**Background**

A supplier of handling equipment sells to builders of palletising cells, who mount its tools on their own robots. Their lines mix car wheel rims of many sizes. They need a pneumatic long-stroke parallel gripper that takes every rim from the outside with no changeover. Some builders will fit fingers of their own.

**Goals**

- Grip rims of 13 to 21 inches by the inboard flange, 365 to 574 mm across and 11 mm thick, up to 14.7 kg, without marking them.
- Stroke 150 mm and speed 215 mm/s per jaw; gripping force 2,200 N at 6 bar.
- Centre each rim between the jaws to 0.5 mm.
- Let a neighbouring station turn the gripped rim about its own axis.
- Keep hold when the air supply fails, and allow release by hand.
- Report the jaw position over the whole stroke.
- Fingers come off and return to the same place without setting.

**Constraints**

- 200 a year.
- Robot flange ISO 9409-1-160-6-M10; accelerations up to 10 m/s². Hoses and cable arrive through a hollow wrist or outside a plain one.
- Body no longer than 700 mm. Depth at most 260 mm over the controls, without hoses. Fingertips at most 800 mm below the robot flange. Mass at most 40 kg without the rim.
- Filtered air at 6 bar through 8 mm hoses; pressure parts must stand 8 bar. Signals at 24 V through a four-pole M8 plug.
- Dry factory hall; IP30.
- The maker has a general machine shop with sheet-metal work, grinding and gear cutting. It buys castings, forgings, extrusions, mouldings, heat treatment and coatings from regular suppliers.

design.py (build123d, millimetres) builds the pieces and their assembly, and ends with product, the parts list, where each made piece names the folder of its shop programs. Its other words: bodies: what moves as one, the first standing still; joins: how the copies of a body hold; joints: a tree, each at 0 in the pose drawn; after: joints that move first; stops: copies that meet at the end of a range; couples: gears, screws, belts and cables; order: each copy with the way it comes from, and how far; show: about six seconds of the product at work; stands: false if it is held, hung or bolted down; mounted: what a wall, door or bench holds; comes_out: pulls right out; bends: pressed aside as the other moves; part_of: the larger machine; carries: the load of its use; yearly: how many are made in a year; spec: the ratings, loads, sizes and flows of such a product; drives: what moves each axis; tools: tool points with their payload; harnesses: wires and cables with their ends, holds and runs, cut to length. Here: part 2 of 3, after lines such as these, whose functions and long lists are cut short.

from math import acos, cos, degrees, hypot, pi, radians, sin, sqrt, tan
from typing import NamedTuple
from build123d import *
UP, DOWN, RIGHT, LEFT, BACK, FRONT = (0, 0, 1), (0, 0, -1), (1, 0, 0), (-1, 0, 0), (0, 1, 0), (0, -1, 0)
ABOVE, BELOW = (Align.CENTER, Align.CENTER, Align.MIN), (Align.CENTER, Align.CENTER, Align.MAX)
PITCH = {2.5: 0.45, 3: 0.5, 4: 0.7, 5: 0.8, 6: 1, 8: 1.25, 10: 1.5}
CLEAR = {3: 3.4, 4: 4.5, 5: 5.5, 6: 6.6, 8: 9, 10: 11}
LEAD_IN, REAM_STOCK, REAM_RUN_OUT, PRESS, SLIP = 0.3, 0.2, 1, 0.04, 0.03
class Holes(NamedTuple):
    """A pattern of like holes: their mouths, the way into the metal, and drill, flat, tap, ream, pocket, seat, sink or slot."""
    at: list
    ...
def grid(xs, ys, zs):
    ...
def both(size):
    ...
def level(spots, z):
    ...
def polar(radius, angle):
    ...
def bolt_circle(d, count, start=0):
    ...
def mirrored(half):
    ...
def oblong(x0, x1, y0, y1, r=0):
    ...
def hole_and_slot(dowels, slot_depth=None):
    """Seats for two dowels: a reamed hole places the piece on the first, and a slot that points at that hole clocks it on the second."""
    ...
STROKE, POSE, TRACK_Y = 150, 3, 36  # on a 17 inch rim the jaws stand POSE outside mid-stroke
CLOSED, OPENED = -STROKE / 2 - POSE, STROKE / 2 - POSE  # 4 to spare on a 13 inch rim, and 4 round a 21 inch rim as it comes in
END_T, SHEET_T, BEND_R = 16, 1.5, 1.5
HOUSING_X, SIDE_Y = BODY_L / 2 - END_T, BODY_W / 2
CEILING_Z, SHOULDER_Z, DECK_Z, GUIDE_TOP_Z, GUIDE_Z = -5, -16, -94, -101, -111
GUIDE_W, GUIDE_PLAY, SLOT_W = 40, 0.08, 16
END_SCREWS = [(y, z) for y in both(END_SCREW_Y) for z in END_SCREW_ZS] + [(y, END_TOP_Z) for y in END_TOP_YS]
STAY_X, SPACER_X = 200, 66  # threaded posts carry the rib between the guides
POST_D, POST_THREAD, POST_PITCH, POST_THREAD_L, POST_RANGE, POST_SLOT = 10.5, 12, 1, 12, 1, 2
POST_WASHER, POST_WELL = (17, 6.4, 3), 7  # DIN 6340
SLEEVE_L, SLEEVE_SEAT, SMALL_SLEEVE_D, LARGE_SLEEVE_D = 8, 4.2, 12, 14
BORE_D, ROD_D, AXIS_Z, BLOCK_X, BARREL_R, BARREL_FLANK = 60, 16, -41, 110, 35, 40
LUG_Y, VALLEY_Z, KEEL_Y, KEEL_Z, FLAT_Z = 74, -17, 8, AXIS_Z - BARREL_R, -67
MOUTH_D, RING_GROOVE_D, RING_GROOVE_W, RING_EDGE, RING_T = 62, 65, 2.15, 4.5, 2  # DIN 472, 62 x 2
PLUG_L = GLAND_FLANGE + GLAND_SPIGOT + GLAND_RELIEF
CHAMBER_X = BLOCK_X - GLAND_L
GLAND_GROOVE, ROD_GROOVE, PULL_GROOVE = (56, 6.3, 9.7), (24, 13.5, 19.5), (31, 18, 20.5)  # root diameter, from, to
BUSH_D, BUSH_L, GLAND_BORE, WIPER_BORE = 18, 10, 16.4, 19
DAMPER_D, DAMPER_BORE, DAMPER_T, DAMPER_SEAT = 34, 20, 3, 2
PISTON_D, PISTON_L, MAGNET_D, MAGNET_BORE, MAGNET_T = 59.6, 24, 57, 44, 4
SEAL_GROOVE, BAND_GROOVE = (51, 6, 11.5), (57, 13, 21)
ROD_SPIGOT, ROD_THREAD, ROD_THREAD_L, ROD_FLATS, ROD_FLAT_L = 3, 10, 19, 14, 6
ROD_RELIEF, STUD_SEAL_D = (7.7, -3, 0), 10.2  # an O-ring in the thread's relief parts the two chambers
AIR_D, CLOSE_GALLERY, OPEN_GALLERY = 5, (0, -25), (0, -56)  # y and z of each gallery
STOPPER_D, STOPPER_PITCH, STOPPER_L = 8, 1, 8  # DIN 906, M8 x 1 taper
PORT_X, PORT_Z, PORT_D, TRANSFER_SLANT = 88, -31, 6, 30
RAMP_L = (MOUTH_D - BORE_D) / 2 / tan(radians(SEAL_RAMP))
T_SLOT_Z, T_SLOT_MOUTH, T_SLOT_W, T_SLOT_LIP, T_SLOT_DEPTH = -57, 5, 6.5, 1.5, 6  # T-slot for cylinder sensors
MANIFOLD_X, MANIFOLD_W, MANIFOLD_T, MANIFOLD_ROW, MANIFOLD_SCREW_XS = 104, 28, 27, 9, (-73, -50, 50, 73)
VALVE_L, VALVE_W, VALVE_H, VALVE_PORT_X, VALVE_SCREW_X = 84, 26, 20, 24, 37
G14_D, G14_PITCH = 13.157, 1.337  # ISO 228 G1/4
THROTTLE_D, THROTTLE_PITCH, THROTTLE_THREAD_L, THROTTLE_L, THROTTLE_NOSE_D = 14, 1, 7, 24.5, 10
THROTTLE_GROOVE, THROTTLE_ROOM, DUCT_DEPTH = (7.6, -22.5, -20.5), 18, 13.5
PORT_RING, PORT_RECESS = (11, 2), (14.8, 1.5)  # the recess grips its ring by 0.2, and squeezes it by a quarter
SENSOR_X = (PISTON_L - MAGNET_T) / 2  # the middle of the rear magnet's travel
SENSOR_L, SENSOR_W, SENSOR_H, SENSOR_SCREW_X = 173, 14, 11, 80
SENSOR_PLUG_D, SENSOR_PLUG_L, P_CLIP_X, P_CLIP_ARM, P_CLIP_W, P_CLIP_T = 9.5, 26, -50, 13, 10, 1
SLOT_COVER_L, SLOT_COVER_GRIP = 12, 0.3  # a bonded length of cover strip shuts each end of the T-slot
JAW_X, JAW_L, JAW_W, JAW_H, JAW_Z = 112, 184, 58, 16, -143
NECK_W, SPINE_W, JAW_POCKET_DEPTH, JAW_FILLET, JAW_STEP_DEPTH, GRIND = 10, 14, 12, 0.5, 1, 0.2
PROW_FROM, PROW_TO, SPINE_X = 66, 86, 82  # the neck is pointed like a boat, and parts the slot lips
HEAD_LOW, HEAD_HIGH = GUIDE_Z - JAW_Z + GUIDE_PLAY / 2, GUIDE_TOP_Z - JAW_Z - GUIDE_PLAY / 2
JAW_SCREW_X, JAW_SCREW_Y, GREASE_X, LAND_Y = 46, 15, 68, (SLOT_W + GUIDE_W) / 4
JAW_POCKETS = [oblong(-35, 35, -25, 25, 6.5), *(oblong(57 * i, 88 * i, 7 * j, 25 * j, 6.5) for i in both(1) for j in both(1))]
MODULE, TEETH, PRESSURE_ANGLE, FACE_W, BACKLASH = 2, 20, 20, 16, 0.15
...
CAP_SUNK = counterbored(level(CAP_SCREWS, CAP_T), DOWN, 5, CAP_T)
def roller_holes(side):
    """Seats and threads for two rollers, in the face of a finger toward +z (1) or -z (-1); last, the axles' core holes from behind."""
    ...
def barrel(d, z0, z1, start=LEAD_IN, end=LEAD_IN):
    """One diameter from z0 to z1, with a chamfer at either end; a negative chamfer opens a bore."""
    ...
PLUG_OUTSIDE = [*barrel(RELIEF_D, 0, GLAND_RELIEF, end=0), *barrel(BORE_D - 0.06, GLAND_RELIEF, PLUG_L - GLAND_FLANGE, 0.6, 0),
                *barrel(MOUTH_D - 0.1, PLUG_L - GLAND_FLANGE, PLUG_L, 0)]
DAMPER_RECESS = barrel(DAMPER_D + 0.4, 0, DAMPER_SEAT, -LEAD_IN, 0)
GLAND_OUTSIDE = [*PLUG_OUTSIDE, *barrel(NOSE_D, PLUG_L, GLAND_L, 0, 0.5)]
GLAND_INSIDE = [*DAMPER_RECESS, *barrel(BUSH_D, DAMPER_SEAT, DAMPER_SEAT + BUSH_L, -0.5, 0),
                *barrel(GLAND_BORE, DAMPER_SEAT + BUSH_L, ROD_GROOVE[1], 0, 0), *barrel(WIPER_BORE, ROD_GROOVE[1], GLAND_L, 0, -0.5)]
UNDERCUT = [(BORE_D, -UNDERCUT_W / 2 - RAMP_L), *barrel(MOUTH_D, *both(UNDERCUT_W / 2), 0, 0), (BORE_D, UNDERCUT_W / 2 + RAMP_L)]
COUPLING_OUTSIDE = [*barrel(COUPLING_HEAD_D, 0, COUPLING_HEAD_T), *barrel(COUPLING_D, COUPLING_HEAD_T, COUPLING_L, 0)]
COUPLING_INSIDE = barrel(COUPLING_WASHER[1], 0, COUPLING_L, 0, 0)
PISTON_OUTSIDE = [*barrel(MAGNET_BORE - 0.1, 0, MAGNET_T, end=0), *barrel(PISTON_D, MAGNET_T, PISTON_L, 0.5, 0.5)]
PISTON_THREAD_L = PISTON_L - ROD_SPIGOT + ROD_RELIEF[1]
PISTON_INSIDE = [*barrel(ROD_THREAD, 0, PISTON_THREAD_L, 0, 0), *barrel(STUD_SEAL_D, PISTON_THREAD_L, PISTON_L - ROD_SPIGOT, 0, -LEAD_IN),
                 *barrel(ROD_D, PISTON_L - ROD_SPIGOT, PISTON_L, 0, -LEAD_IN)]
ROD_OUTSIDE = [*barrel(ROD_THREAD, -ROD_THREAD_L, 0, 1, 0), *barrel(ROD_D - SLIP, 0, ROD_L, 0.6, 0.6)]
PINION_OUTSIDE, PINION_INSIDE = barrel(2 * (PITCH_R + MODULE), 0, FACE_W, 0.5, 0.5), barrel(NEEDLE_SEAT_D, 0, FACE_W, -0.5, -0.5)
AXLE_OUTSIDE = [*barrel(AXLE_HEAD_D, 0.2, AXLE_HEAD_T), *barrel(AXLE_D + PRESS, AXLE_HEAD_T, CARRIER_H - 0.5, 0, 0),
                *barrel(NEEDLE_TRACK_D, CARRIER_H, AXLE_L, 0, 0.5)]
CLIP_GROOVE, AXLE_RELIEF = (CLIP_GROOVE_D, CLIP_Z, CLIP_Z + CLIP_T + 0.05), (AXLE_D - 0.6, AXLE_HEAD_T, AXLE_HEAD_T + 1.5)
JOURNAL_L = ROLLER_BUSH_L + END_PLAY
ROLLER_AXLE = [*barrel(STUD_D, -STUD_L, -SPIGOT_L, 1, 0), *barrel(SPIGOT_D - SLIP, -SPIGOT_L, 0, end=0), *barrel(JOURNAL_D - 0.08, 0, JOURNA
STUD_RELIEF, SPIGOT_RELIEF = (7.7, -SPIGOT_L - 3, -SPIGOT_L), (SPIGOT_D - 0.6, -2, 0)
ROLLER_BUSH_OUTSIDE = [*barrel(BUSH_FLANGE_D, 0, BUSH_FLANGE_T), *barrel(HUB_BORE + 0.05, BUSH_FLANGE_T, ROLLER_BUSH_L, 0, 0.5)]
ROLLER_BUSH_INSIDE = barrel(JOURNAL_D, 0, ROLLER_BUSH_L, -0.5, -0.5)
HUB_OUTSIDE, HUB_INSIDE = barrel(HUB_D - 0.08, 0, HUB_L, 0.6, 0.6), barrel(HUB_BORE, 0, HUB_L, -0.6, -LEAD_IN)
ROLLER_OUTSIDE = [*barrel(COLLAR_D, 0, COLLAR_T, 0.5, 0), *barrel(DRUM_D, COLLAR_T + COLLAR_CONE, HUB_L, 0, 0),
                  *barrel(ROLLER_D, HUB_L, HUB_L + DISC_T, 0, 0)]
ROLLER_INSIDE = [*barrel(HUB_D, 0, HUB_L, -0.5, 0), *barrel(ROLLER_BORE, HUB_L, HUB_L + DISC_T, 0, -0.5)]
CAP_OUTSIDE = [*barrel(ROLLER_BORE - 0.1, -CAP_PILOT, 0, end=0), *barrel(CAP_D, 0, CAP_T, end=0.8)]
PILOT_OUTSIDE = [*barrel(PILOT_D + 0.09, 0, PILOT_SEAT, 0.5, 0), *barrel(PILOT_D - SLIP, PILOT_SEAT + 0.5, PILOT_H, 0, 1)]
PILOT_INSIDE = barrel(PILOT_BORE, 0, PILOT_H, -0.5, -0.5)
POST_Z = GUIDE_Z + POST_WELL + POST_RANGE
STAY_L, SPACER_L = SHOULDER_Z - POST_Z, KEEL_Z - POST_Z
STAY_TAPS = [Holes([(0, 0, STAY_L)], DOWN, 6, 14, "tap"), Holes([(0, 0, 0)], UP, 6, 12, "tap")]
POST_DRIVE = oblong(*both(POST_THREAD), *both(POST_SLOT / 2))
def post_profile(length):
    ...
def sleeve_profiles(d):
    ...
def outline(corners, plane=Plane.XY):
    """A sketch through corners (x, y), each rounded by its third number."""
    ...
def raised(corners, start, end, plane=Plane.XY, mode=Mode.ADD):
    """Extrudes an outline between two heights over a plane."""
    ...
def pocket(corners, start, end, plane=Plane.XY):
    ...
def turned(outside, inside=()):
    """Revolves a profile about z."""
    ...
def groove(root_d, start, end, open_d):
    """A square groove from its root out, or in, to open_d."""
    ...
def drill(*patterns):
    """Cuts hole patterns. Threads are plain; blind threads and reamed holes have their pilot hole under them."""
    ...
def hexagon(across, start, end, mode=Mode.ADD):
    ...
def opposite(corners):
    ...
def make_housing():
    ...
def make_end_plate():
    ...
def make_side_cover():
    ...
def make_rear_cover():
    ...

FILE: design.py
def make_blank_cover():
    with BuildPart() as cover:
        raised(BLANK_COVER, 0, SHEET_T)
        raised(BLANK_TAB, TRACK_Y - TAB_W / 2, TRACK_Y + TAB_W / 2, Plane.XZ)
        drill(BLANK_HOLES)
    return cover.part


STRIP, LIP_BAR = oblong(*both(STRIP_L / 2), 0, STRIP_W), oblong(*both(STRIP_L / 2), 1, STRIP_W, 1)
STRIP_HOLES = Holes(grid(STRIP_SCREW_XS, [STRIP_SCREW_Y], [0]), UP, CLEAR[5], STRIP_T, through=True)
STRIP_PIN_SEATS = Holes(grid(both(STRIP_PIN_X), [STRIP_SCREW_Y], [STRIP_T]), DOWN, STRIP_PINS.d, 3.3, "ream")  # blind, so that no pin can drop out
GREASE_POCKETS = Holes(grid([k * GREASE_PITCH for k in range(-7, 8)], [LAND_Y - SLOT_W / 2], [STRIP_T]), DOWN, 6, 0.5, "flat")


def make_guide_strip():
    with BuildPart() as strip:
        raised(STRIP, 0, STRIP_T)
        pocket(oblong(*both(STRIP_L / 2), 0, LIP_SEAT), 0, LIP_REBATE)
        drill(STRIP_HOLES, *hole_and_slot(STRIP_PIN_SEATS), GREASE_POCKETS)
    return strip.part


def make_lip_bar():
    with BuildPart() as bar:
        raised(LIP_BAR, 0, LIP_BAR_T)
        drill(STRIP_HOLES)
    return bar.part


def make_stay():
    with BuildPart() as stay:
        turned(post_profile(STAY_L))
        pocket(POST_DRIVE, 0, POST_SLOT)
        drill(*STAY_TAPS)
    return stay.part


def make_spacer():
    with BuildPart() as spacer:
        turned(post_profile(SPACER_L), barrel(CLEAR[6], 0, SPACER_L, 0, 0))
        pocket(POST_DRIVE, 0, POST_SLOT)
    return spacer.part


def make_cylinder_block():
    with BuildPart() as undercut:
        turned(UNDERCUT)
    with BuildPart() as block:
        raised(block_section(), *both(BLOCK_X), Plane.YZ)
        with BuildSketch(Plane.YZ):
            with Locations([(y, AXIS_Z) for y in both(TRACK_Y)]):
                Circle(BORE_D / 2)
            with Locations(CLOSE_GALLERY, OPEN_GALLERY):
                Circle(AIR_D / 2)
        extrude(amount=BLOCK_X, both=True, mode=Mode.SUBTRACT)
        for mouths in BORE_MOUTHS:
            drill(mouths)
            with Locations(mouths.places(RING_EDGE)):
                Cylinder(RING_GROOVE_D / 2, RING_GROOVE_W, align=BELOW, mode=Mode.SUBTRACT)
            with Locations(mouths.floors()):  # lead-in for the seals
                Cone(BORE_D / 2, BORE_D / 2 + 0.5, RAMP_L / 2, align=BELOW, mode=Mode.SUBTRACT)
            with Locations(mouths.places(BLOCK_X - PORT_X)):
                add(undercut.part, mode=Mode.SUBTRACT)
        drill(*BLOCK_TOP, *BLOCK_BOTTOM, *BLOCK_REAR, *GALLERY_TAPS, *TRANSFERS)
    return block.part


def make_rod_gland():
    with BuildPart() as gland:
        turned(GLAND_OUTSIDE, GLAND_INSIDE)
        groove(*GLAND_GROOVE, MOUTH_D)
        groove(*ROD_GROOVE, ROD_D)
        groove(*PULL_GROOVE, MOUTH_D)
    return gland.part


def make_bore_plug():
    with BuildPart() as plug:
        turned(PLUG_OUTSIDE, [*DAMPER_RECESS, (0, DAMPER_SEAT), (0, PLUG_L)])
        groove(*GLAND_GROOVE, MOUTH_D)
        drill(PULL_TAP)
    return plug.part


def make_damper():
    return make_ring(DAMPER_D, DAMPER_BORE, DAMPER_T)


def make_piston():
    with BuildPart() as piston:
        turned(PISTON_OUTSIDE, PISTON_INSIDE)
        groove(*SEAL_GROOVE, BORE_D)
        groove(*BAND_GROOVE, BORE_D)
    return piston.part


ROD_FLAT = oblong(*both(ROD_D), ROD_FLATS / 2, ROD_D)


def make_piston_rod():
    with BuildPart() as rod:
        turned(ROD_OUTSIDE)
        groove(*ROD_RELIEF, ROD_D)
        for flat in (ROD_FLAT, opposite(ROD_FLAT)):
            pocket(flat, ROD_L - ROD_FLAT_L, ROD_L)
        drill(ROD_TAP)
    return rod.part


def make_coupling_bush():
    with BuildPart() as bush:
        turned(COUPLING_OUTSIDE, COUPLING_INSIDE)
    return bush.part


def make_base_jaw():
    with BuildPart() as jaw:
        raised(JAW_PLAN, 0, JAW_H)
        raised(JAW_NECK, JAW_H, HEAD_LOW)
        raised(JAW_HEAD, *both(JAW_L / 2), Plane.YZ)
        raised(JAW_SPINE_PLAN, HEAD_HIGH + GRIND, SPINE_TOP)
        fillet(jaw.faces().filter_by(Plane.XY).sort_by(Axis.Z)[-2].inner_wires().edges(), JAW_FILLET)
        for wedge in LAND_RUN_INS:
            pocket(wedge, *both(GUIDE_W), Plane.XZ)
        for wedge in FLANK_RUN_INS:
            pocket(wedge, HEAD_LOW, HEAD_HIGH)
        for room in JAW_POCKETS:
            pocket(room, 0, JAW_POCKET_DEPTH)
        fillet(jaw.edges().filter_by_position(Axis.Z, JAW_POCKET_DEPTH - 0.01, JAW_POCKET_DEPTH + 0.01), JAW_FILLET)
        pocket(JAW_STEP, 0, JAW_STEP_DEPTH)
        drill(*JAW_FACE, *JAW_SPINE, *GREASE_FEEDS, *NIPPLE_TAPS, GREASE_RISERS, RISER_TAPS, GREASE_WAYS, GREASE_OUTLETS)
    return jaw.part


def make_rack():
    slope, middle = tan(radians(PRESSURE_ANGLE)), pi * MODULE / 4
    gap = mirrored([(middle - 1.25 * MODULE * slope, -1.25 * MODULE), (middle + MODULE * slope, MODULE)])
    with BuildPart() as rack:
        raised(RACK, 0, FACE_W)
        with BuildSketch():
            with Locations((0, RACK_PITCH_Y)), GridLocations(pi * MODULE, 0, RACK_GAPS, 1):
                Polygon(gap, align=None)
        extrude(amount=FACE_W, mode=Mode.SUBTRACT)
        pocket(KEYWAY, FACE_W - KEY_H - 0.3, FACE_W)
        drill(*RACK_HOLES, *RACK_PIN_SEATS)
    return rack.part


def make_driver():
    with BuildPart() as driver:
        raised(DRIVER, *both(DRIVER_W / 2), Plane.XZ)
        drill(DRIVER_SCREWS, DRIVER_EYE)
    return driver.part


def make_pinion():
    base_r, root_r, tip_r = PITCH_R * cos(radians(PRESSURE_ANGLE)), PITCH_R - 1.25 * MODULE, PITCH_R + MODULE + 0.5

    def involute(r):
        return tan(acos(base_r / r)) - acos(base_r / r)

    def flank(r, side):
        half_gap = (pi * MODULE / 2 + BACKLASH) / (2 * PITCH_R) - involute(PITCH_R) + involute(max(r, base_r))
        return polar(r, side * degrees(half_gap))

    radii = [base_r + (tip_r - base_r) * (k / 6) ** 2 for k in range(7)]
    with BuildSketch() as gap:
        with BuildLine():
            for side in both(1):
                Spline([flank(r, side) for r in radii])
                Line(flank(root_r, side), flank(base_r, side))
            ThreePointArc(flank(root_r, -1), (root_r, 0), flank(root_r, 1))
            Line(flank(tip_r, -1), flank(tip_r, 1))
        make_face()
    with BuildPart() as pinion:
        turned(PINION_OUTSIDE, PINION_INSIDE)
        with BuildSketch():
            with PolarLocations(0, TEETH, 180 / TEETH):
                add(gap.sketch)
        extrude(amount=FACE_W, dir=UP, mode=Mode.SUBTRACT)
    return pinion.part


def make_pinion_axle():
    with BuildPart() as axle:
        turned(AXLE_OUTSIDE)
        groove(*CLIP_GROOVE, AXLE_HEAD_D)
        groove(*AXLE_RELIEF, AXLE_HEAD_D)
    return axle.part


def make_pinion_cover():
    with BuildPart() as cover:
        turned([*barrel(CARRIER_PILOT_D, 0, CARRIER_PILOT, 0, 0), *barrel(THRUST_D, CARRIER_PILOT, CARRIER_H, 0, 0)])
        raised(CARRIER, 0, CARRIER_H, mode=Mode.INTERSECT)
        raised(CARRIER, 0, CARRIER_T)
        drill(*CARRIER_HOLES, CARRIER_BORE)
    return cover.part


def make_adapter_plate():
    with BuildPart() as plate:
        raised(ADAPTER, 0, ADAPTER_T)
        pocket(HOSE_WAY, 0, HOSE_WAY_H)
        drill(*ADAPTER_BORES, *ADAPTER_TOP, *ADAPTER_BOTTOM)
    return plate.part


def make_manifold():
    with BuildPart() as manifold:
        raised(MANIFOLD, 0, MANIFOLD_T)
        drill(*MANIFOLD_FACE, THROTTLE_SEATS, PORT_RECESSES[0], *DUCTS, *DUCT_TAPS)
    return manifold.part


def make_centring_ring():
    with BuildPart() as ring:
        turned(PILOT_OUTSIDE, PILOT_INSIDE)
    return ring.part


def make_small_sleeve():
    with BuildPart() as sleeve:
        turned(*sleeve_profiles(SMALL_SLEEVE_D))
    return sleeve.part

def make_large_sleeve():
    with BuildPart() as sleeve:
        turned(*sleeve_profiles(LARGE_SLEEVE_D))
    return sleeve.part


def make_finger_foot():
    with BuildPart() as foot:
        raised(FOOT, 0, FOOT_T)
        drill(*FOOT_BOTTOM, FOOT_TOP)
    return foot.part


def make_finger_flange():
    with BuildPart() as flange:
        raised(FLANGE, 0, FLANGE_T)
        with BuildSketch(Plane.YZ.offset(FLANGE_FROM)):  # two coved cheeks key the finger
            Rectangle(2 * (CHEEK_Y + COVE_R), COVE_R, align=(Align.CENTER, Align.MAX))
            with Locations([(y, -COVE_R) for y in both(CHEEK_Y + COVE_R)]):
                Circle(COVE_R, mode=Mode.SUBTRACT)
            Rectangle(FINGER_T, COVE_R, align=(Align.CENTER, Align.MAX), mode=Mode.SUBTRACT)
        extrude(amount=FLANGE_TO - FLANGE_FROM)
        drill(*FLANGE_SUNK, *FLANGE_TOP)
    return flange.part


def handed_finger(side):
    with BuildPart() as finger:
        raised(FINGER, *both(FINGER_FACE))
        pocket(RECESS, -FINGER_FACE, RECESS_DEPTH - FINGER_FACE)
        pocket(TIP_STEP, *sorted((-side * FINGER_FACE, side * (FINGER_FACE - TIP_T))))
        drill(*FINGER_ROOT, *roller_holes(side))
    return finger.part


def make_right_finger():
    return handed_finger(1)


def make_left_finger():
    return handed_finger(-1)


def make_roller_boss():
    with BuildPart() as boss:
        raised(BOSS, 0, BOSS_H)
        with Locations((0, 0, TONGUE_T)):
            Cylinder(BOSS_ROOM_D / 2, BOSS_H, align=ABOVE, mode=Mode.SUBTRACT)
        drill(*BOSS_SUNK, BOSS_EYE)
    return boss.part


def make_roller_axle():
    with BuildPart() as axle:
        turned(ROLLER_AXLE)
        hexagon(HEX_AF, JOURNAL_L, JOURNAL_L + HEX_H)
        groove(*STUD_RELIEF, JOURNAL_D)
        groove(*SPIGOT_RELIEF, JOURNAL_D)
    return axle.part


def make_roller_bush():
    with BuildPart() as bush:
        turned(ROLLER_BUSH_OUTSIDE, ROLLER_BUSH_INSIDE)
    return bush.part


def make_roller_hub():
    with BuildPart() as hub:
        turned(HUB_OUTSIDE, HUB_INSIDE)
        drill(HUB_TAPS)
    return hub.part


def make_toothed_roller():
    gap = outline(tooth_gap())
    with BuildPart() as roller:
        turned(ROLLER_OUTSIDE, ROLLER_INSIDE)
        with BuildSketch(Plane.XY.offset(HUB_L)):
            with PolarLocations(0, ROLLER_TEETH):
                add(gap)
        extrude(amount=DISC_T, dir=UP, mode=Mode.SUBTRACT)
        drill(ROLLER_HOLES)
    return roller.part


def make_roller_cap():
    with BuildPart() as cap:
        turned(CAP_OUTSIDE)
        drill(*CAP_SUNK)
    return cap.part


# ---- Bought pieces
CAP_HEADS = {3: (5.5, 2.5), 4: (7, 3), 5: (8.5, 4), 6: (10, 5), 8: (13, 6), 10: (16, 8)}  # ISO 4762: head, key
BUTTON_HEADS = {4: (7.6, 2.2, 2.5), 5: (9.5, 2.75, 3), 6: (10.5, 3.3, 4)}  # ISO 7380: head, height, key


def make_cap_screw(d, length):
    head, key = CAP_HEADS[d]
    with BuildPart() as screw:
        turned([*barrel(d, -length, 0, 0.5, 0), *barrel(head, 0, d, 0, d / 12)])
        hexagon(key, 0.45 * d, d, Mode.SUBTRACT)
    return screw.part


def make_button_screw(d, length):
    head, high, key = BUTTON_HEADS[d]
    with BuildPart() as screw:
        revolve(outline([(0, -length), (d / 2 - 0.5, -length), (d / 2, 0.5 - length), (d / 2, 0),
                         (head / 2, 0), (head / 2, high, 0.85 * high), (0, high)], Plane.XZ), Axis.Z)
        hexagon(key, 0.4 * high, high, Mode.SUBTRACT)
    return screw.part


def make_set_screw(d, length):
    with BuildPart() as screw:
        turned(barrel(d, -length, 0, d / 10, 0))
        hexagon(d / 2, -0.4 * length, 0, Mode.SUBTRACT)
    return screw.part


def make_pin(d, length):
    with BuildPart() as pin:
        turned(barrel(d, 0, length, 0.6, 0.6))
    return pin.part


def make_ring(d, bore, length):
    with BuildPart() as ring:
        Cylinder(d / 2, length, align=ABOVE)
        Hole(bore / 2)
    return ring.part


def make_o_ring(bore, cord):
    with BuildPart() as ring:
        Torus((bore + cord) / 2, cord / 2)
    return ring.part


def make_wear_band():
    with BuildPart() as band:
        add(make_ring(BORE_D - SLIP, BAND_GROOVE[0], BAND_GROOVE[2] - BAND_GROOVE[1] - 0.2))
        pocket(oblong(0, BORE_D, *both(1)), 0, PISTON_L)
    return band.part


def make_piston_seal():
    """A lip toward each chamber, drawn at its free size."""
    root, lip = SEAL_GROOVE[0] / 2, BORE_D / 2 + 0.5
    half = [(2.5, root), (2.5, root + 2), (1.2, root + 2.8), (2.5, lip - 1), (2.2, lip), (0.5, lip - 0.8)]
    with BuildPart() as seal:
        revolve(outline([(r, z) for z, r in mirrored(half)], Plane.XZ), Axis.Z)
    return seal.part


def make_rod_seal():
    """A U-cup toward the chamber and a wiper toward the outside, drawn at its free size."""
    rod, root, heel = ROD_D / 2, ROD_GROOVE[0] / 2, ROD_GROOVE[2] - ROD_GROOVE[1]
    cup = [(rod + 0.2, 3.5), (rod - 0.4, 0.5), (rod + 1, 0.5), (rod + 2, 3), (root - 1, 0.5), (root + 0.3, 0.5), (root - 0.1, heel)]
    wiper = [(rod + 1.3, heel), (rod + 0.6, heel + 2.3), (rod - 0.3, heel + 2.3), (rod + 0.3, heel)]
    with BuildPart() as seal:
        revolve(outline(cup + wiper, Plane.XZ), Axis.Z)
    return seal.part


def make_slot_lip():
    """Two lips meet in a V under the slot. The jaw's neck swings them aside, and they close again behind it."""

    def section(x, parted):
        reach, sole = (SLOT_W - parted) / 2, LIP_REBATE - LIP_T
        tip = LIP_REBATE - sqrt(LIP_BLADE ** 2 - reach ** 2)
        return outline([(LIP_SEAT - 1, sole), (LIP_SEAT - 1, LIP_REBATE), (0, LIP_REBATE), (-reach, tip), (0.6 - reach, tip - 0.3), (0.8, sole)],
                       Plane.YZ.offset(x))

    sections = [section(*place) for place in mirrored([(-STRIP_L / 2, LIP_GAP), (-PROW_TO, LIP_GAP), (-PROW_FROM, NECK_W)])]
    with BuildPart() as lip:
        loft(sections, ruled=True)
    return lip.part


def make_retaining_ring():
    with BuildPart() as ring:  # DIN 472
        with BuildSketch():
            Circle(RING_GROOVE_D / 2)
            with Locations((1, 0)):
                Circle(MOUTH_D / 2 - 2.8, mode=Mode.SUBTRACT)
            with Locations([polar(MOUTH_D / 2 - 3, angle) for angle in both(22)]):
                Circle(3.6)
                Circle(1.25, mode=Mode.SUBTRACT)
            Polygon((0, 0), polar(40, -15), polar(40, 15), align=None, mode=Mode.SUBTRACT)
        extrude(amount=RING_T)
    return ring.part


def make_snap_ring():
    with BuildPart() as clip:  # DIN 6799
        add(make_ring(18.5, CLIP_GROOVE_D, CLIP_T))
        pocket(oblong(0, 10, *both(3.8)), 0, CLIP_T)
    return clip.part


def make_grease_nipple():
    with BuildPart() as nipple:  # DIN 71412 A
        turned([*barrel(6, -5.5, 0, 0.5, 0), (6, 3), (4.2, 5.5), (6.5, 7.5), (6.5, 8.3), (3.5, 10)])
        hexagon(7, 0, 3)
    return nipple.part


SENSOR_SCREWS, SLOT_NUT_T = Holes(grid(both(SENSOR_SCREW_X), [0], [SENSOR_H]), DOWN, CLEAR[3], SENSOR_H + T_SLOT_DEPTH), 3.5


def make_position_sensor():
    """Its tongue lies in the T-slot, between two slot nuts; its lead leaves toward -x."""
    with BuildPart() as sensor:
        raised(oblong(*both(SENSOR_L / 2), *both(SENSOR_W / 2), 2), 0, SENSOR_H)
        raised(oblong(*both(SENSOR_SCREW_X - 6), *both(T_SLOT_MOUTH / 2 - 0.2)), 0.5 - T_SLOT_DEPTH, 0)
        drill(SENSOR_SCREWS)
    return sensor.part


def make_slot_nut():
    with BuildPart() as nut:
        Box(10, T_SLOT_W - 0.3, SLOT_NUT_T, align=BELOW)
        Hole(1.5)
    return nut.part


def make_slot_cover():
    """Its face lies flush in the mouth of the T-slot; drawn at its free width."""
    half = (T_SLOT_W + SLOT_COVER_GRIP) / 2
    with BuildPart() as cover:
        raised(mirrored([(T_SLOT_MOUTH / 2, 0), (T_SLOT_MOUTH / 2, -T_SLOT_LIP), (half, -T_SLOT_LIP), (half, 0.5 - T_SLOT_DEPTH)]),
               *both(SLOT_COVER_L / 2), Plane.YZ)
    return cover.part


def make_sensor_plug():
    """IEC 61076-2-104, M8 with four pins; the lead enters at z = 0."""
    floor, mouth = SENSOR_PLUG_L + 2, SENSOR_PLUG_L + 9
    with BuildPart() as plug:
        turned([*barrel(SENSOR_PLUG_D, 0, SENSOR_PLUG_L, 1.5), *barrel(8, SENSOR_PLUG_L, mouth, 0)], [(0, 0), (0, floor), (6, floor), (6, mouth)])
        with Locations(level(bolt_circle(3.4, 4), floor)):
            Cylinder(0.5, 6, align=ABOVE)
    return plug.part


def make_p_clip():
    eye = SENSOR_PLUG_D / 2 + P_CLIP_T
    with BuildPart() as clip:
        with BuildSketch(Plane.YZ):
            add(outline(oblong(-5, P_CLIP_ARM, 0, 2 * P_CLIP_T)))
            with Locations((P_CLIP_ARM, eye)):
                Circle(eye)
                Circle(SENSOR_PLUG_D / 2, mode=Mode.SUBTRACT)
        extrude(amount=P_CLIP_W / 2, both=True)
        Hole(CLEAR[4] / 2)
    return clip.part


def make_holding_valve():
    with BuildPart() as valve:
        raised(oblong(*both(VALVE_L / 2), *both(VALVE_W / 2), 3), 0, VALVE_H)
        ports = level(VALVE_PORTS.at, VALVE_H)
        drill(Holes(ports, DOWN, G14_D, 11), Holes(ports, DOWN, PORT_D, VALVE_H), Holes(level(VALVE_TAPS.at, VALVE_H), DOWN, CLEAR[4], VALVE_H))
        turned(barrel(18, VALVE_H, VALVE_H + 5, 0), barrel(14, VALVE_H, VALVE_H + 5, 0, 0))  # a collar guards the bleed button
        turned(barrel(9, VALVE_H, VALVE_H + 4, 0))
    return valve.part


def make_air_fitting():
    with BuildPart() as fitting:
        hexagon(17, 0, 6)
        turned([*barrel(G14_D, -8, 0, 0.6, 0), *barrel(15, 0, 13, 0, 0.5), *barrel(11, 13, 14.5, 0, 0), *barrel(14, 14.5, 16)])
        Hole(PORT_D / 2)
        drill(Holes([(0, 0, 16)], DOWN, 8, 15))
    return fitting.part


def make_throttle():
    """Air passes freely from its side to its nose, and back only past the needle."""
    with BuildPart() as throttle:
        hexagon(17, 0, 5)
        hexagon(10, 5, 8)
        turned([*barrel(THROTTLE_NOSE_D - 0.08, -THROTTLE_L, -THROTTLE_THREAD_L, 0.5, 0), *barrel(THROTTLE_D, -THROTTLE_THREAD_L, 0, 0.6, 0),
                *barrel(6, 0, 13, 0)])
        groove(*THROTTLE_GROOVE, THROTTLE_D)
        pocket(oblong(*both(4), *both(0.5)), 11.5, 13)
        drill(Holes([(0, 0, -THROTTLE_L)], UP, 5.5, THROTTLE_L - DUCT_DEPTH + 3), Holes([(THROTTLE_D / 2, 0, -DUCT_DEPTH)], LEFT, AIR_D, THROTTLE_D))
    return throttle.part


def make_rim():
    window = outline(RIM_WINDOW)
    with BuildPart() as rim:
        revolve(outline(RIM, Plane.XZ), Axis.Z)
        with BuildSketch(Plane.XY.offset(165)):
            with PolarLocations(0, SPOKES, 180 / SPOKES):
                add(window)
        extrude(amount=50, dir=UP, mode=Mode.SUBTRACT)
        with Locations(WHEEL_BOLTS):
            Hole(9)
    return rim.part


# ---- Places
RIM_Z, BODY_TOP = RIM_R, RIM_R - GRIP_Z
BODY = Pos(0, 0, BODY_TOP)
SIDES = [BODY, BODY * Rot(0, 0, 180)]  # right, left
TRACKS = [side * Pos(0, -TRACK_Y) for side in SIDES]
JAWS = [track * Pos(JAW_X, 0, JAW_Z) for track in TRACKS]
RACKS = [track * Pos(0, 0, RACK_Z) for track in TRACKS]
DRIVERS = [rack * Pos(DRIVER_X, 0, FACE_W) for rack in RACKS]
BORES = [track * Pos(0, 0, AXIS_Z) * Rot(0, 90, 0) for track in TRACKS]
PISTONS = [bore * Pos(0, 0, POSE - PISTON_L / 2) for bore in BORES]
GLANDS = [bore * Pos(0, 0, CHAMBER_X) for bore in BORES]
PLUGS = [bore * Rot(180, 0, 0) * Pos(0, 0, CHAMBER_X) for bore in BORES]
STRIPS = [track * Pos(JAW_X, 0, GUIDE_Z - STRIP_T) * Rot(0, 0, turn) * Pos(0, SLOT_W / 2) for turn in (180, 0) for track in TRACKS]  # outer, inner
ENDS = [side * Plane.YZ.offset(HOUSING_X).location for side in SIDES]
BLANKS = [side * Pos(0, 0, GUIDE_Z - SHEET_T) for side in SIDES]
PINION_SET = BODY * Pos(0, 0, GUIDE_Z)
COUPLINGS = [driver * Pos(DRIVER_T + COUPLING_HEAD_T, 0, DRIVER_AXIS) * Rot(0, -90, 0) for driver in DRIVERS]
PORTS = BODY * Pos(0, LUG_Y, PORT_Z) * Rot(-90, 0, 0)
SENSOR = BODY * Pos(SENSOR_X, LUG_Y, T_SLOT_Z) * Rot(-90, 0, 0)
P_CLIP = PORTS * Pos(P_CLIP_TAP.at[0])
SENSOR_PLUG = P_CLIP * Pos(-SENSOR_PLUG_L / 2, P_CLIP_ARM, SENSOR_PLUG_D / 2 + P_CLIP_T) * Rot(0, 90, 0)
FEET = [side * Pos(JAW_X, 0, JAW_Z - FOOT_T) for side in SIDES]
FLANGES = [side * Pos(ROLLER_X, 0, JAW_Z - FOOT_T - FLANGE_T) for side in SIDES]
FINGERS = [side * Pos(ROLLER_X, 0, GRIP_Z) * Rot(90, 0, 0) for side in SIDES]
BOSSES = [finger * place * Rot(turn, 0, 0) * Pos(0, 0, FINGER_FACE) for finger, turn in zip(FINGERS, (0, 180)) for place in BOSS_PLACES]
AXLES = [Pos(boss.position) * Rot(90, 0, 0) * Pos(0, 0, TONGUE_T) for boss in BOSSES]
HUBS = [axle * Pos(0, 0, END_PLAY / 2 + BUSH_FLANGE_T) for axle in AXLES]
CAPS = [hub * Pos(0, 0, HUB_L + DISC_T) for hub in HUBS]


def each(places, spots, piece):
    """A copy at every spot of every place."""
    return [place * spot * piece for place in places for spot in spots]


def at(places, piece, z=0.0):
    return each(places, [Pos(0, 0, z)], piece)


def mouths_of(patterns, depth=0.0):
    return [place for holes in patterns for place in holes.places(depth)]


def middle(square_groove):
    return (square_groove[1] + square_groove[2]) / 2


if __name__ == "__main__":
    m6x20, m8x25, m10x25, small_sleeve = make_cap_screw(6, 20), make_cap_screw(8, 25), make_cap_screw(10, 25), make_small_sleeve()
    assembly = Compound(children=[
        BODY * make_housing(),  # Housing-1
        *at(ENDS, make_end_plate()),  # End plate
        *each(ENDS, END_PLATE_SCREWS[1].floors(), m6x20),  # End plate screw
        *each(ENDS, END_PLATE_PINS.floors(), make_pin(6, 16)),  # End plate pin
        SIDES[0] * make_side_cover(),  # Side cover-1
        SIDES[1] * make_rear_cover(),  # Rear cover-1
        *each(SIDES, COVER_HOLES[0].places(), make_button_screw(6, 10)),  # Cover screw
        *each(SIDES, COVER_HOLES[1].places(), make_button_screw(4, 8)),  # Small cover screw
        *at(BLANKS, make_blank_cover()),  # Blank cover
        *each(BLANKS, BLANK_HOLES.places(), make_button_screw(4, 8)),  # Blank cover screw
        *at(STRIPS, make_guide_strip()),  # Guide strip
        *at(STRIPS, make_lip_bar(), -LIP_BAR_T),  # Lip bar
        *each(STRIPS, STRIP_HOLES.places(-LIP_BAR_T), make_button_screw(5, 25)),  # Strip screw
        *each([BODY], STRIP_PINS.floors(), make_pin(5, 16)),  # Strip pin
        *at(STRIPS, make_slot_lip()),  # Slot lip
        *each(SIDES, [Pos(STAY_X, 0, POST_Z)], make_stay()),  # Stay
        *each(SIDES, [Pos(SPACER_X, 0, POST_Z)], make_spacer()),  # Spacer
        *each([BODY], ROOF_SCREWS[1].floors(), m6x20),  # Roof screw
        *each([BODY], POST_WELLS.floors(), make_ring(*POST_WASHER)),  # Post washer
        *each([BODY], POST_WELLS.places(POST_WELL - POST_WASHER[2])[:2], make_button_screw(6, 12)),  # Stay screw
        *each([BODY], POST_WELLS.places(POST_WELL - POST_WASHER[2])[2:], make_button_screw(6, 40)),  # Spacer screw
        BODY * make_cylinder_block(),  # Cylinder block-1
        *each([BODY], BLOCK_SUNK[1].floors(), make_cap_screw(6, 16)),  # Block screw
        *each([BODY], BLOCK_PIN_SEATS.floors(), make_pin(6, 20)),  # Block pin
        *each([BODY], mouths_of(GALLERY_TAPS), make_set_screw(STOPPER_D, STOPPER_L)),  # Passage plug
        *at(GLANDS, make_rod_gland()),  # Rod gland
        *at(PLUGS, make_bore_plug()),  # Bore plug
        *at(GLANDS + PLUGS, make_o_ring(55, 2.5), middle(GLAND_GROOVE)),  # Bore O-ring
        *at(GLANDS + PLUGS, make_retaining_ring(), PLUG_L),  # Retaining ring
        *at(GLANDS + PLUGS, make_damper(), DAMPER_SEAT - DAMPER_T),  # Damper
        *at(GLANDS, make_rod_seal(), ROD_GROOVE[1]),  # Rod seal
        *at(GLANDS, make_ring(BUSH_D, ROD_D, BUSH_L), DAMPER_SEAT),  # Rod bush
        *at(PISTONS, make_piston()),  # Piston
        *at(PISTONS, make_piston_seal(), middle(SEAL_GROOVE)),  # Piston seal
        *at(PISTONS, make_wear_band(), BAND_GROOVE[1] + 0.1),  # Wear band
        *at(PISTONS, make_ring(MAGNET_D, MAGNET_BORE, MAGNET_T)),  # Ring magnet
        *at(PISTONS, make_piston_rod(), PISTON_L - ROD_SPIGOT),  # Piston rod
        *at(PISTONS, make_o_ring(7.5, 1.5), PISTON_L - ROD_SPIGOT + middle(ROD_RELIEF)),  # Stud O-ring
        *at(JAWS, make_base_jaw()),  # Base jaw
        *each(JAWS, mouths_of(NIPPLE_TAPS), make_grease_nipple()),  # Grease nipple
        *each(JAWS, RISER_TAPS.places(0.2), make_set_screw(5, 5)),  # Grease plug
        *at(RACKS, make_rack()),  # Rack
        *each(RACKS, RACK_SCREWS[1].floors(), m6x20),  # Rack screw
        *each(JAWS, JAW_SPINE[1].floors(), make_pin(6, 20)),  # Rack pin
        *at(DRIVERS, make_driver()),  # Driver
        *each(DRIVERS, DRIVER_SCREWS.places(), make_cap_screw(6, 25)),  # Driver screw
        *at(COUPLINGS, make_coupling_bush()),  # Coupling bush
        *at(COUPLINGS, make_ring(*COUPLING_WASHER), COUPLING_L),  # Coupling washer
        *each(DRIVERS, DRIVER_EYE.places(-COUPLING_HEAD_T), make_cap_screw(8, 30)),  # Rod screw
        PINION_SET * make_pinion_cover(),  # Pinion cover-1
        PINION_SET * make_pinion_axle(),  # Pinion axle-1
        PINION_SET * Pos(0, 0, CARRIER_H + THRUST_T) * make_pinion(),  # Pinion-1
        PINION_SET * Pos(0, 0, CARRIER_H + THRUST_T) * make_ring(NEEDLE_D, NEEDLE_TRACK_D + SLIP, FACE_W),  # Needle bearing-1
        *each([PINION_SET], [Pos(0, 0, z) for z in (CARRIER_H, CLIP_Z - THRUST_T)], make_ring(THRUST_D, AXLE_D + 0.1, THRUST_T)),  # Thrust washer
        PINION_SET * Pos(0, 0, CLIP_Z) * make_snap_ring(),  # Snap ring-1
        *each([PINION_SET], CARRIER_SUNK[1].floors(), make_cap_screw(5, 10)),  # Pinion cover screw
        SENSOR * make_position_sensor(),  # Position sensor-1
        *each([SENSOR], SENSOR_SCREWS.places(), make_cap_screw(3, 16)),  # Sensor screw
        *each([SENSOR], [Pos(x, 0, -T_SLOT_LIP) for x in both(SENSOR_SCREW_X)], make_slot_nut()),  # Slot nut
        *each([SENSOR], [Pos(x - SENSOR_X, 0, 0) for x in both(BLOCK_X - SLOT_COVER_L / 2)], make_slot_cover()),  # Slot cover
        SENSOR_PLUG * make_sensor_plug(),  # Sensor plug-1
        P_CLIP * make_p_clip(),  # Plug clip-1
        P_CLIP * Pos(0, 0, 2 * P_CLIP_T) * make_button_screw(4, 10),  # Clip screw-1
        BODY * make_adapter_plate(),  # Adapter plate-1
        *each([BODY], ADAPTER_SCREWS[1].floors(), m8x25),  # Adapter screw
        *each([BODY], HOUSING_TOP[-1].floors(), small_sleeve),  # Small sleeve
        BODY * Pos(0, 0, WELL_Z) * make_centring_ring(),  # Centring ring-1
        *each([BODY], ROBOT_SCREWS[1].floors(), m10x25),  # Robot screw
        *each([BODY], ROBOT_PIN.floors(), make_pin(10, 20)),  # Robot pin
        PORTS * make_manifold(),  # Manifold-1
        *each([PORTS], MANIFOLD_SUNK[1].floors(), make_cap_screw(4, 30)),  # Manifold screw
        *each([PORTS], mouths_of(DUCT_TAPS), make_set_screw(STOPPER_D, STOPPER_L)),  # Passage plug
        *each([PORTS], mouths_of(PORT_RECESSES, PORT_RECESS[1] / 2), make_o_ring(*PORT_RING)),  # Port O-ring
        *each([PORTS], [Pos(p) for p in THROTTLE_TAPS.at], make_throttle()),  # Throttle
        *each([PORTS], THROTTLE_TAPS.places(-middle(THROTTLE_GROOVE)), make_o_ring(7.5, 1.5)),  # Throttle O-ring
        PORTS * Pos(0, 0, MANIFOLD_T) * make_holding_valve(),  # Holding valve-1
        *each([PORTS], VALVE_TAPS.places(-VALVE_H), make_cap_screw(4, 30)),  # Valve screw
        *each([PORTS], VALVE_PORTS.places(-VALVE_H), make_air_fitting()),  # Air fitting
        *at(FEET, make_finger_foot()),  # Finger foot
        *each(FEET, FOOT_SCREWS[1].floors(), m10x25),  # Foot screw
        *each(FEET, FOOT_TOP.floors(), make_large_sleeve()),  # Large sleeve
        *at(FLANGES, make_finger_flange()),  # Finger flange
        *each(FLANGES, FLANGE_SUNK[1].floors(), make_cap_screw(8, 20)),  # Flange screw
        *each(FLANGES, FLANGE_SEATS.floors(), small_sleeve),  # Small sleeve
        FINGERS[0] * make_right_finger(),  # Right finger-1
        FINGERS[1] * make_left_finger(),  # Left finger-1

        *each(FLANGES, ROOT_SUNK[1].floors(), m8x25),  # Finger screw
        *each(FINGERS, ROOT_PIN.floors(), make_pin(8, 24)),  # Finger pin
        *at(BOSSES, make_roller_boss()),  # Roller boss
        *each(BOSSES, BOSS_SUNK[1].floors(), m6x20),  # Boss screw
        *at(AXLES, make_roller_axle()),  # Roller axle
        *at(AXLES, make_roller_bush(), END_PLAY / 2),  # Roller bush
        *at(HUBS, make_roller_hub()),  # Roller hub
        *at(HUBS, make_toothed_roller()),  # Toothed roller
        *at(CAPS, make_roller_cap()),  # Roller cap
        *each(CAPS, CAP_SUNK[1].floors(), make_cap_screw(5, 25)),  # Cap screw
        Pos(0, RIM_Y, RIM_Z) * Rot(-90, 0, 0) * make_rim(),  # Wheel rim-1
    ])


# ---- The product
def copies(piece, *numbers):
    return [f"{piece}-{n}" for n in numbers]


def share(piece, count, n=1):
    """The n-th run of count copies."""
    return copies(piece, *range((n - 1) * count + 1, n * count + 1))


def put(names, way, travel=40):
    return {"put": [names] if isinstance(names, str) else names, "from": way, "travel": travel}


def first(name):
    return {"put": [name]}


def thread(male, d, pitch, start, end):
    return {"male": male, "d": d, "pitch": pitch, "from": start, "to": end}


def tapped(*patterns):
    return [thread(False, h.d, h.pitch, p, tuple(Vector(p) + Vector(h.way) * h.depth)) for h in patterns for p in h.at]


AL6061, AL6063, AL7075, AL5052 = "aluminium 6061-T6", "aluminium 6063-T6", "aluminium 7075-T6", "aluminium 5052-H32"
SILVER, BLACK, BRONZE_GREY = "#b8b4b0 anodised aluminium", "#302f2d anodised aluminium", "#948872 anodised aluminium"
MADE = {
    "Housing": (AL6063, SILVER), "End plate": (AL6061, BRONZE_GREY), "Side cover": (AL5052, SILVER), "Blank cover": (AL5052, SILVER),
    "Guide strip": ("phosphor bronze", "bronze"), "Lip bar": (AL5052, SILVER), "Rear cover": (AL5052, SILVER),
    "Stay": ("free-cutting steel 11SMnPb30", "blackened steel"), "Spacer": ("free-cutting steel 11SMnPb30", "blackened steel"),
    "Coupling bush": ("alloy steel 42CrMo4", "blackened steel"),
    "Cylinder block": (AL6063, SILVER), "Rod gland": (AL6061, "aluminium"), "Bore plug": (AL6061, "aluminium"), "Damper": ("rubber NBR", "black rubber"),
    "Piston": (AL6061, "aluminium"), "Piston rod": ("stainless steel 303", "stainless steel"), "Base jaw": ("alloy steel 42CrMo4", "blackened steel"),
    "Rack": ("steel C45", "blackened steel"), "Driver": ("steel C45", "blackened steel"), "Pinion": ("case-hardening steel 16MnCr5", "steel"),
    "Pinion axle": ("bearing steel 100Cr6", "steel"), "Pinion cover": ("alloy steel 42CrMo4", "blackened steel"), "Adapter plate": (AL6061, SILVER),
    "Centring ring": (AL6061, "aluminium"), "Small sleeve": ("stainless steel 303", "stainless steel"),
    "Large sleeve": ("stainless steel 303", "stainless steel"),
    "Finger foot": (AL7075, BLACK), "Finger flange": (AL7075, BLACK), "Right finger": (AL7075, BLACK), "Left finger": (AL7075, BLACK),
    "Roller boss": ("steel C45", "nickel"), "Roller axle": ("alloy steel 42CrMo4", "blackened steel"), "Roller bush": ("phosphor bronze", "bronze"),
    "Roller hub": (AL6061, "aluminium"), "Toothed roller": ("acetal (POM)", "#b9b2ad plastic"), "Roller cap": (AL6061, SILVER), "Manifold": (AL6061, SILVER),
}
STANDARD = {
    "End plate screw": "ISO4762 M6x20", "End plate pin": "ISO2338 6x16", "Cover screw": "ISO7380 M6x10", "Small cover screw": "ISO7380 M4x8",
    "Blank cover screw": "ISO7380 M4x8", "Strip screw": "ISO7380 M5x25", "Strip pin": "ISO2338 5x16", "Roof screw": "ISO4762 M6x20",
    "Stay screw": "ISO7380 M6x12", "Spacer screw": "ISO7380 M6x40", "Block screw": "ISO4762 M6x16", "Rack screw": "ISO4762 M6x20",
    "Rack pin": "ISO2338 6x20", "Driver screw": "ISO4762 M6x25", "Rod screw": "ISO4762 M8x30", "Block pin": "ISO2338 6x20", "Snap ring": "DIN6799 9",
    "Pinion cover screw": "ISO4762 M5x10", "Grease plug": "ISO4026 M5x5", "Adapter screw": "ISO4762 M8x25", "Robot screw": "ISO4762 M10x25",
    "Robot pin": "ISO2338 10x20", "Valve screw": "ISO4762 M4x30", "Foot screw": "ISO4762 M10x25", "Flange screw": "ISO4762 M8x20",
    "Finger screw": "ISO4762 M8x25", "Finger pin": "ISO2338 8x24", "Boss screw": "ISO4762 M6x20", "Cap screw": "ISO4762 M5x25",
    "Manifold screw": "ISO4762 M4x30", "Sensor screw": "ISO4762 M3x16", "Clip screw": "ISO7380 M4x10",
}
O_RINGS = {"Bore O-ring": "55x2.5", "Stud O-ring": "7.5x1.5", "Throttle O-ring": "7.5x1.5", "Port O-ring": "11x2"}
PIECES = {
    **{name: {"folder": name.lower().replace(" ", "_"), "material": material, "finish": finish} for name, (material, finish) in MADE.items()},
    **{name: {"bought": standard} for name, standard in STANDARD.items()},
    **{name: {"bought": f"ORING {size}", "material": "rubber NBR", "finish": "black rubber"} for name, size in O_RINGS.items()},
    "Retaining ring": {"bought": "internal circlip DIN 472 62x2", "material": "spring steel", "finish": "blackened steel", "grams": 11, "flexible": True},
    "Slot lip": {"bought": f"angled sealing lip profile 16x1.2, cut to {STRIP_L}", "material": "rubber NBR", "finish": "black rubber", "grams": 8,
                 "flexible": True},
    "Piston seal": {"bought": "double-acting pneumatic piston lip seal 60x51x5", "material": "rubber NBR", "finish": "black rubber", "grams": 4},
    "Rod seal": {"bought": "pneumatic rod lip seal with wiper 16x24x8", "material": "rubber NBR", "finish": "black rubber", "grams": 2},
    "Thrust washer": {"bought": "hardened thrust washer AS 1226, 12x26x1", "material": "spring steel", "finish": "steel", "grams": 3},
    "Post washer": {"bought": "hardened clamping washer 6.4x17x3, DIN 6340", "material": "steel", "finish": "blackened steel", "grams": 5},
    "Coupling washer": {"bought": "large washer 8.4x24x2, ISO 7093, 300 HV", "material": "steel", "finish": "zinc steel", "grams": 6},
    "Rod bush": {"bought": "wrapped plain bush 16x18x10, PTFE lined", "material": "bronze", "finish": "bronze", "grams": 4},
    "Wear band": {"bought": "split piston guide ring 60x57x7.8", "material": "PTFE", "finish": "brown plastic", "grams": 5, "flexible": True},
    "Ring magnet": {"bought": "plastic-bonded NdFeB ring magnet 57x44x4", "material": "neodymium", "finish": "dark grey plastic", "grams": 25},
    "Needle bearing": {"bought": "drawn cup needle bearing HK1216-2RS, 12x18x16", "material": "steel", "finish": "steel", "grams": 12},
    "Grease nipple": {"bought": "grease nipple DIN 71412 A M6", "material": "steel", "finish": "zinc steel", "grams": 3,
                      "threads": [thread(True, 6, 1, (0, 0, 0), (0, 0, -5.5))]},
    "Position sensor": {"bought": "magnetic position sensor for T-slot, range 160 mm, 24 V 50 mA, IO-Link and 4-20 mA, with lead",
                        "material": "PA6-GF30", "finish": "black plastic", "grams": 35},
    "Slot nut": {"bought": "slot nut M3 for the sensor T-slot", "material": "steel", "finish": "zinc steel", "grams": 1.5,
                 "threads": [thread(False, 3, PITCH[3], (0, 0, 0), (0, 0, -SLOT_NUT_T))]},
    "Slot cover": {"bought": f"cover strip for the sensor T-slot, cut to {SLOT_COVER_L}", "material": "rubber NBR", "finish": "black rubber", "grams": 0.5},
    "Sensor plug": {"bought": "M8 plug, 4 pins, 30 V 3 A, moulded on its lead", "material": "PA6", "finish": "black plastic", "grams": 6},
    "Plug clip": {"bought": "P-clip 9.5 mm for M4", "material": "steel", "finish": "zinc steel", "grams": 4},
    "Holding valve": {"bought": "pilot-operated single check valve G1/4, second line open, 10 bar, flange mounted, with manual bleed",
                      "material": "aluminium", "finish": BLACK,
                      "grams": 120, "threads": [thread(False, G14_D, G14_PITCH, (x, 0, VALVE_H), (x, 0, VALVE_H - 11)) for x in both(VALVE_PORT_X)]},
    "Air fitting": {"bought": "push-in fitting G1/4 for 8 mm hose, with sealing ring, 10 bar", "material": "brass", "finish": "nickel", "grams": 16,
                    "threads": [thread(True, G14_D, G14_PITCH, (0, 0, 0), (0, 0, -8))]},
    "Throttle": {"bought": "one-way exhaust throttle cartridge M14x1, with sealing ring, 10 bar", "material": "brass", "finish": "nickel", "grams": 28,
                 "threads": [thread(True, THROTTLE_D, THROTTLE_PITCH, (0, 0, 0), (0, 0, -THROTTLE_THREAD_L))]},
    "Passage plug": {"bought": "taper screw plug DIN 906 M8x1, with thread sealant", "material": "brass", "finish": "nickel", "grams": 3,
                     "threads": [thread(True, STOPPER_D, STOPPER_PITCH, (0, 0, 0), (0, 0, -STOPPER_L))]},
    "Wheel rim": {"bought": "cast alloy wheel rim 7.5J x 17", "material": "aluminium A356", "finish": "#b0aca9 paint", "grams": 14200, "prop": True},
}
PIECES["Robot screw"]["hosted"] = True
for bright in ("Cover screw", "Small cover screw", "Cap screw", "Boss screw", "Adapter screw", "Roof screw", "Robot screw"):
    PIECES[bright]["finish"] = "zinc steel"
PIECES["Piston"]["threads"] = [thread(False, ROD_THREAD, PITCH[ROD_THREAD], (0, 0, PISTON_THREAD_L), (0, 0, 0))]
PIECES["Piston rod"]["threads"] = [thread(True, ROD_THREAD, PITCH[ROD_THREAD], (0, 0, ROD_RELIEF[1]), (0, 0, -ROD_THREAD_L)), *tapped(ROD_TAP)]
PIECES["Roller axle"]["threads"] = [thread(True, STUD_D, PITCH[STUD_D], (0, 0, STUD_RELIEF[1]), (0, 0, -STUD_L))]
PIECES["Spacer"]["threads"] = [thread(True, POST_THREAD, POST_PITCH, (0, 0, 0), (0, 0, POST_THREAD_L))]
PIECES["Stay"]["threads"] = PIECES["Spacer"]["threads"] + tapped(*STAY_TAPS)
PIECES["Housing"]["threads"] = tapped(POST_TAPS)
PIECES["Cylinder block"]["threads"] = tapped(*GALLERY_TAPS, BLOCK_TOP[0], BLOCK_BOTTOM[0], BLOCK_REAR[0])
PIECES["Manifold"]["threads"] = tapped(*DUCT_TAPS, THROTTLE_TAPS, VALVE_TAPS, P_CLIP_TAP)
PIECES["Right finger"]["threads"] = tapped(FINGER_ROOT[0], *roller_holes(1)[1:3])
PIECES["Left finger"]["threads"] = tapped(FINGER_ROOT[0], *roller_holes(-1)[1:3])

HANDS = {1: ("right", RIGHT, LEFT, FRONT), 2: ("left", LEFT, RIGHT, BACK)}  # name, outward, inward, the side of its track
ON_SLIDE = {"Base jaw": 1, "Grease nipple": 2, "Grease plug": 2, "Rack": 1, "Rack screw": 3, "Rack pin": 2, "Driver": 1, "Driver screw": 2,
            "Coupling bush": 1, "Coupling washer": 1, "Rod screw": 1, "Piston rod": 1, "Piston": 1, "Piston seal": 1, "Wear band": 1,
            "Ring magnet": 1, "Stud O-ring": 1}
ON_FINGER = {"Finger foot": 1, "Foot screw": 4, "Large sleeve": 2, "Finger flange": 1, "Flange screw": 4, "Finger screw": 4, "Finger pin": 1,
             "Roller boss": 2, "Boss screw": 4, "Roller axle": 2}
FINGER_COPIES = {1: "Right finger-1", 2: "Left finger-1"}
ROLLERS = dict(enumerate(("upper right roller", "lower right roller", "upper left roller", "lower left roller"), 1))


def shares(counts, n):
    return [c for piece, count in counts.items() for c in share(piece, count, n)]


def jaw_copies(n):
    return shares(ON_SLIDE | ON_FINGER, n) + share("Small sleeve", 2, n + 1) + [FINGER_COPIES[n]]


def roller_copies(n):
    return [f"{piece}-{n}" for piece in ("Roller hub", "Roller bush", "Toothed roller", "Roller cap")] + share("Cap screw", 3, n)


def jaws_at(end, step, moving=lambda n: shares(ON_SLIDE, n)):
    """A step with both jaws at one end of their stroke, counted in whole teeth of the pinion"""
    travel = int(end / (pi * MODULE)) * pi * MODULE
    return {**step, "aside": {c: tuple(Vector(HANDS[n][1]) * travel) for n in HANDS for c in moving(n)}}


def cylinder_steps(n):
    hand, out, back, _ = HANDS[n]
    return [
        {"group": f"{hand} plug", "steps": [first(f"Bore plug-{n}"), put(f"Bore O-ring-{n + 2}", out), put(f"Damper-{n + 2}", out)]},
        put(f"@{hand} plug", back), put(f"Retaining ring-{n + 2}", back),
        {"group": f"{hand} piston", "steps": [first(f"Piston rod-{n}"), put(f"Stud O-ring-{n}", back), put(f"Piston-{n}", back),
                                              put(f"Wear band-{n}", back), put(f"Piston seal-{n}", back), put(f"Ring magnet-{n}", back)]},
        put(f"@{hand} piston", out, 140),
        {"group": f"{hand} gland", "steps": [first(f"Rod gland-{n}"), put(f"Rod bush-{n}", back), put(f"Rod seal-{n}", out),
                                             put(f"Bore O-ring-{n}", back), put(f"Damper-{n}", back)]},
        put(f"@{hand} gland", out, 120), put(f"Retaining ring-{n}", out, 100),
    ]


def jaw_steps(n):
    hand, out, back, _ = HANDS[n]
    return [
        {"group": f"{hand} slide", "steps": [first(f"Base jaw-{n}"), put(share("Grease plug", 2, n), UP), put(share("Rack pin", 2, n), UP),
                                             put(f"Rack-{n}", UP), put(share("Rack screw", 3, n), UP), put(f"Driver-{n}", UP),
                                             put(share("Driver screw", 2, n), UP), put(f"Coupling bush-{n}", out),
                                             put(f"Grease nipple-{2 * n - 1}", out), put(f"Grease nipple-{2 * n}", back)]},
        put(f"Coupling washer-{n}", out, 120), put(f"@{hand} slide", out, 410), put(f"Rod screw-{n}", out, 150),
    ]


def strip_steps(n, path):
    return [{"group": f"strip {n}", "steps": [first(f"Guide strip-{n}"), put(f"Slot lip-{n}", DOWN)]},
            {"put": [f"@strip {n}"], "path": path}, {"put": [f"Lip bar-{n}"], "path": path}]


def inner_strip_steps(n):
    """An inner strip goes in endwise over its jaw; the jaw is pushed each way to uncover the screws."""
    screws = share("Strip screw", len(STRIP_SCREW_XS), n + 2)
    half = len(screws) // 2
    return [*strip_steps(n + 2, [(0, 0, -STRIP_PIN_SEATS.depth), tuple(Vector(HANDS[n][1]) * 400)]),
            jaws_at(OPENED, put(screws[:half], DOWN)), jaws_at(CLOSED, put(screws[half:], DOWN))]


def throttle_steps(n):
    return [{"group": f"throttle {n}", "steps": [first(f"Throttle-{n}"), put(f"Throttle O-ring-{n}", FRONT)]}, put(f"@throttle {n}", BACK)]


def closing_steps(n):
    _, out, _, side = HANDS[n]
    return [put(f"Blank cover-{n}", DOWN, 60), put(share("Blank cover screw", 5, n), DOWN, 60),
            put("Side cover-1" if side == FRONT else "Rear cover-1", side, 60), put(share("Cover screw", 2, n) + share("Small cover screw", 2, n), side),
            put(share("End plate pin", 2, n), out), put(f"End plate-{n}", out), put(share("End plate screw", len(END_SCREWS), n), out)]


def roller_steps(n):
    return [put(f"Roller boss-{n}", FRONT), put(share("Boss screw", 2, n), FRONT),
            {"group": f"hub {n}", "steps": [first(f"Roller hub-{n}"), put(f"Roller bush-{n}", BACK)]}, put(f"@hub {n}", FRONT),
            put(f"Roller axle-{n}", FRONT, 70), put(f"Toothed roller-{n}", FRONT), put(f"Roller cap-{n}", FRONT), put(share("Cap screw", 3, n), FRONT)]


def finger_steps(n):
    hand = HANDS[n][0]
    return [put(share("Large sleeve", 2, n), DOWN), put(f"Finger foot-{n}", DOWN), put(share("Foot screw", 4, n), DOWN),
            {"group": f"{hand} finger", "steps": [first(FINGER_COPIES[n]), put(f"Finger pin-{n}", UP), put(f"Finger flange-{n}", UP),
                                                  put(share("Finger screw", 4, n), UP), put(share("Small sleeve", 2, n + 1), UP)]},
            put(f"@{hand} finger", DOWN), put(share("Flange screw", 4, n), DOWN), *roller_steps(2 * n - 1), *roller_steps(2 * n)]


SENSOR_LEAD = {
    "name": "Sensor lead", "after": "Sensor plug-1",
    "ends": {"sensor": {"on": "Position sensor-1", "by": "lead", "at": tuple((SENSOR * Pos(-SENSOR_L / 2, 0, 4)).position), "out": LEFT,
                        "row": UP, "pitch": 0.7},
             "plug": {"on": "Sensor plug-1", "by": "mould", "at": tuple(SENSOR_PLUG.position), "out": LEFT, "row": UP, "pitch": 0.7}},
    "runs": [["sensor", 56, "plug"]],
    "cables": [{"kind": "4x0.08 PUR sensor cable", "d": 2.6, "from": "sensor", "to": "plug",
                "cores": [["+24V", "1", "1", "brown", 0.05], ["POSITION", "2", "2", "white", 0.02], ["0V", "3", "3", "blue", 0.05],
                          ["IO-LINK", "4", "4", "black", 0.01]]}],
}
PISTON_FORCE = 0.6 * pi / 4 * (BORE_D ** 2 - ROD_D ** 2)  # closing, at 6 bar
AIR_IN_Y = LUG_Y + MANIFOLD_T + VALVE_H + 5

product = {
    "name": "Pneumatic long-stroke parallel gripper for wheel rims",
    "yearly": 200,
    "pieces": PIECES,
    "bodies": {
        "body": ["Housing-1"],
        **{f"{HANDS[n][0]} jaw": jaw_copies(n) for n in HANDS},
        "pinion": ["Pinion-1", "Needle bearing-1"],
        **{name: roller_copies(n) for n, name in ROLLERS.items()},
        "rim": ["Wheel rim-1"],
    },
    # All screws, the piston rods and the roller axles go in with medium thread locker.
    # Cylinder block, guide strips and racks each take one dowel in a reamed hole, and the other in a slot.
    "joins": [
        ["Pinion axle-1", "Pinion cover-1", "press"], ["Needle bearing-1", "Pinion-1", "press"],
        ["Centring ring-1", "Adapter plate-1", "press"], ["Robot pin-1", "Adapter plate-1", "press"], ["Plug clip-1", "Sensor plug-1", "clamp"],
        *([pin, "Housing-1", "press"] for pin in share("Strip pin", 8) + share("End plate pin", 4) + share("Block pin", 2)),
        *([cover, "Cylinder block-1", "glue"] for cover in share("Slot cover", 2)),
        *([pin, f"Base jaw-{n}", "press"] for n in HANDS for pin in share("Rack pin", 2, n)),
        *(join for n in HANDS for join in ([f"Finger pin-{n}", FINGER_COPIES[n], "press"], [f"Rod bush-{n}", f"Rod gland-{n}", "press"],
                                           [f"Ring magnet-{n}", f"Piston-{n}", "glue"], [f"Damper-{n}", f"Rod gland-{n}", "glue"],
                                           [f"Damper-{n + 2}", f"Bore plug-{n}", "glue"])),
        *(join for n in ROLLERS for join in ([f"Roller bush-{n}", f"Roller hub-{n}", "press"], [f"Slot lip-{n}", f"Guide strip-{n}", "glue"])),
    ],
    "joints": [
        *({"name": f"{hand} jaw", "type": "slide", "on": "body", "moves": f"{hand} jaw", "at": tuple((JAWS[n - 1] * Pos(0, 0, HEAD_LOW)).position),
           "axis": out, "range": (CLOSED, OPENED), "after": {"rim.slide": RIM_AWAY}} for n, (hand, out, _, _) in HANDS.items()),
        {"name": "pinion", "type": "hinge", "on": "body", "moves": "pinion", "at": (0, 0, BODY_TOP + RACK_Z), "axis": UP},
        *({"name": name, "type": "hinge", "on": f"{name.split()[1]} jaw", "moves": name, "at": tuple(HUBS[n - 1].position), "axis": BACK}
          for n, name in ROLLERS.items()),
        {"name": "rim", "type": "turn-slide", "on": "body", "moves": "rim", "at": (0, RIM_Y, RIM_Z), "axis": BACK, "range": [0, RIM_AWAY], "comes_out": True,
         "after": {"right jaw": OPENED}},
    ],
    "stops": [{"joint": f"{HANDS[n][0]} jaw", "at": end, "between": [f"Piston-{n}", f"Damper-{damper}"]}
              for n in HANDS for end, damper in ((OPENED, n), (CLOSED, n + 2))],
    "couples": [{"follows": "pinion", "drive": "right jaw", "ratio": degrees(1 / PITCH_R), "between": ["Pinion-1", "Rack-1"]},
                {"follows": "left jaw", "drive": "pinion", "ratio": radians(PITCH_R), "between": ["Rack-2", "Pinion-1"]}],
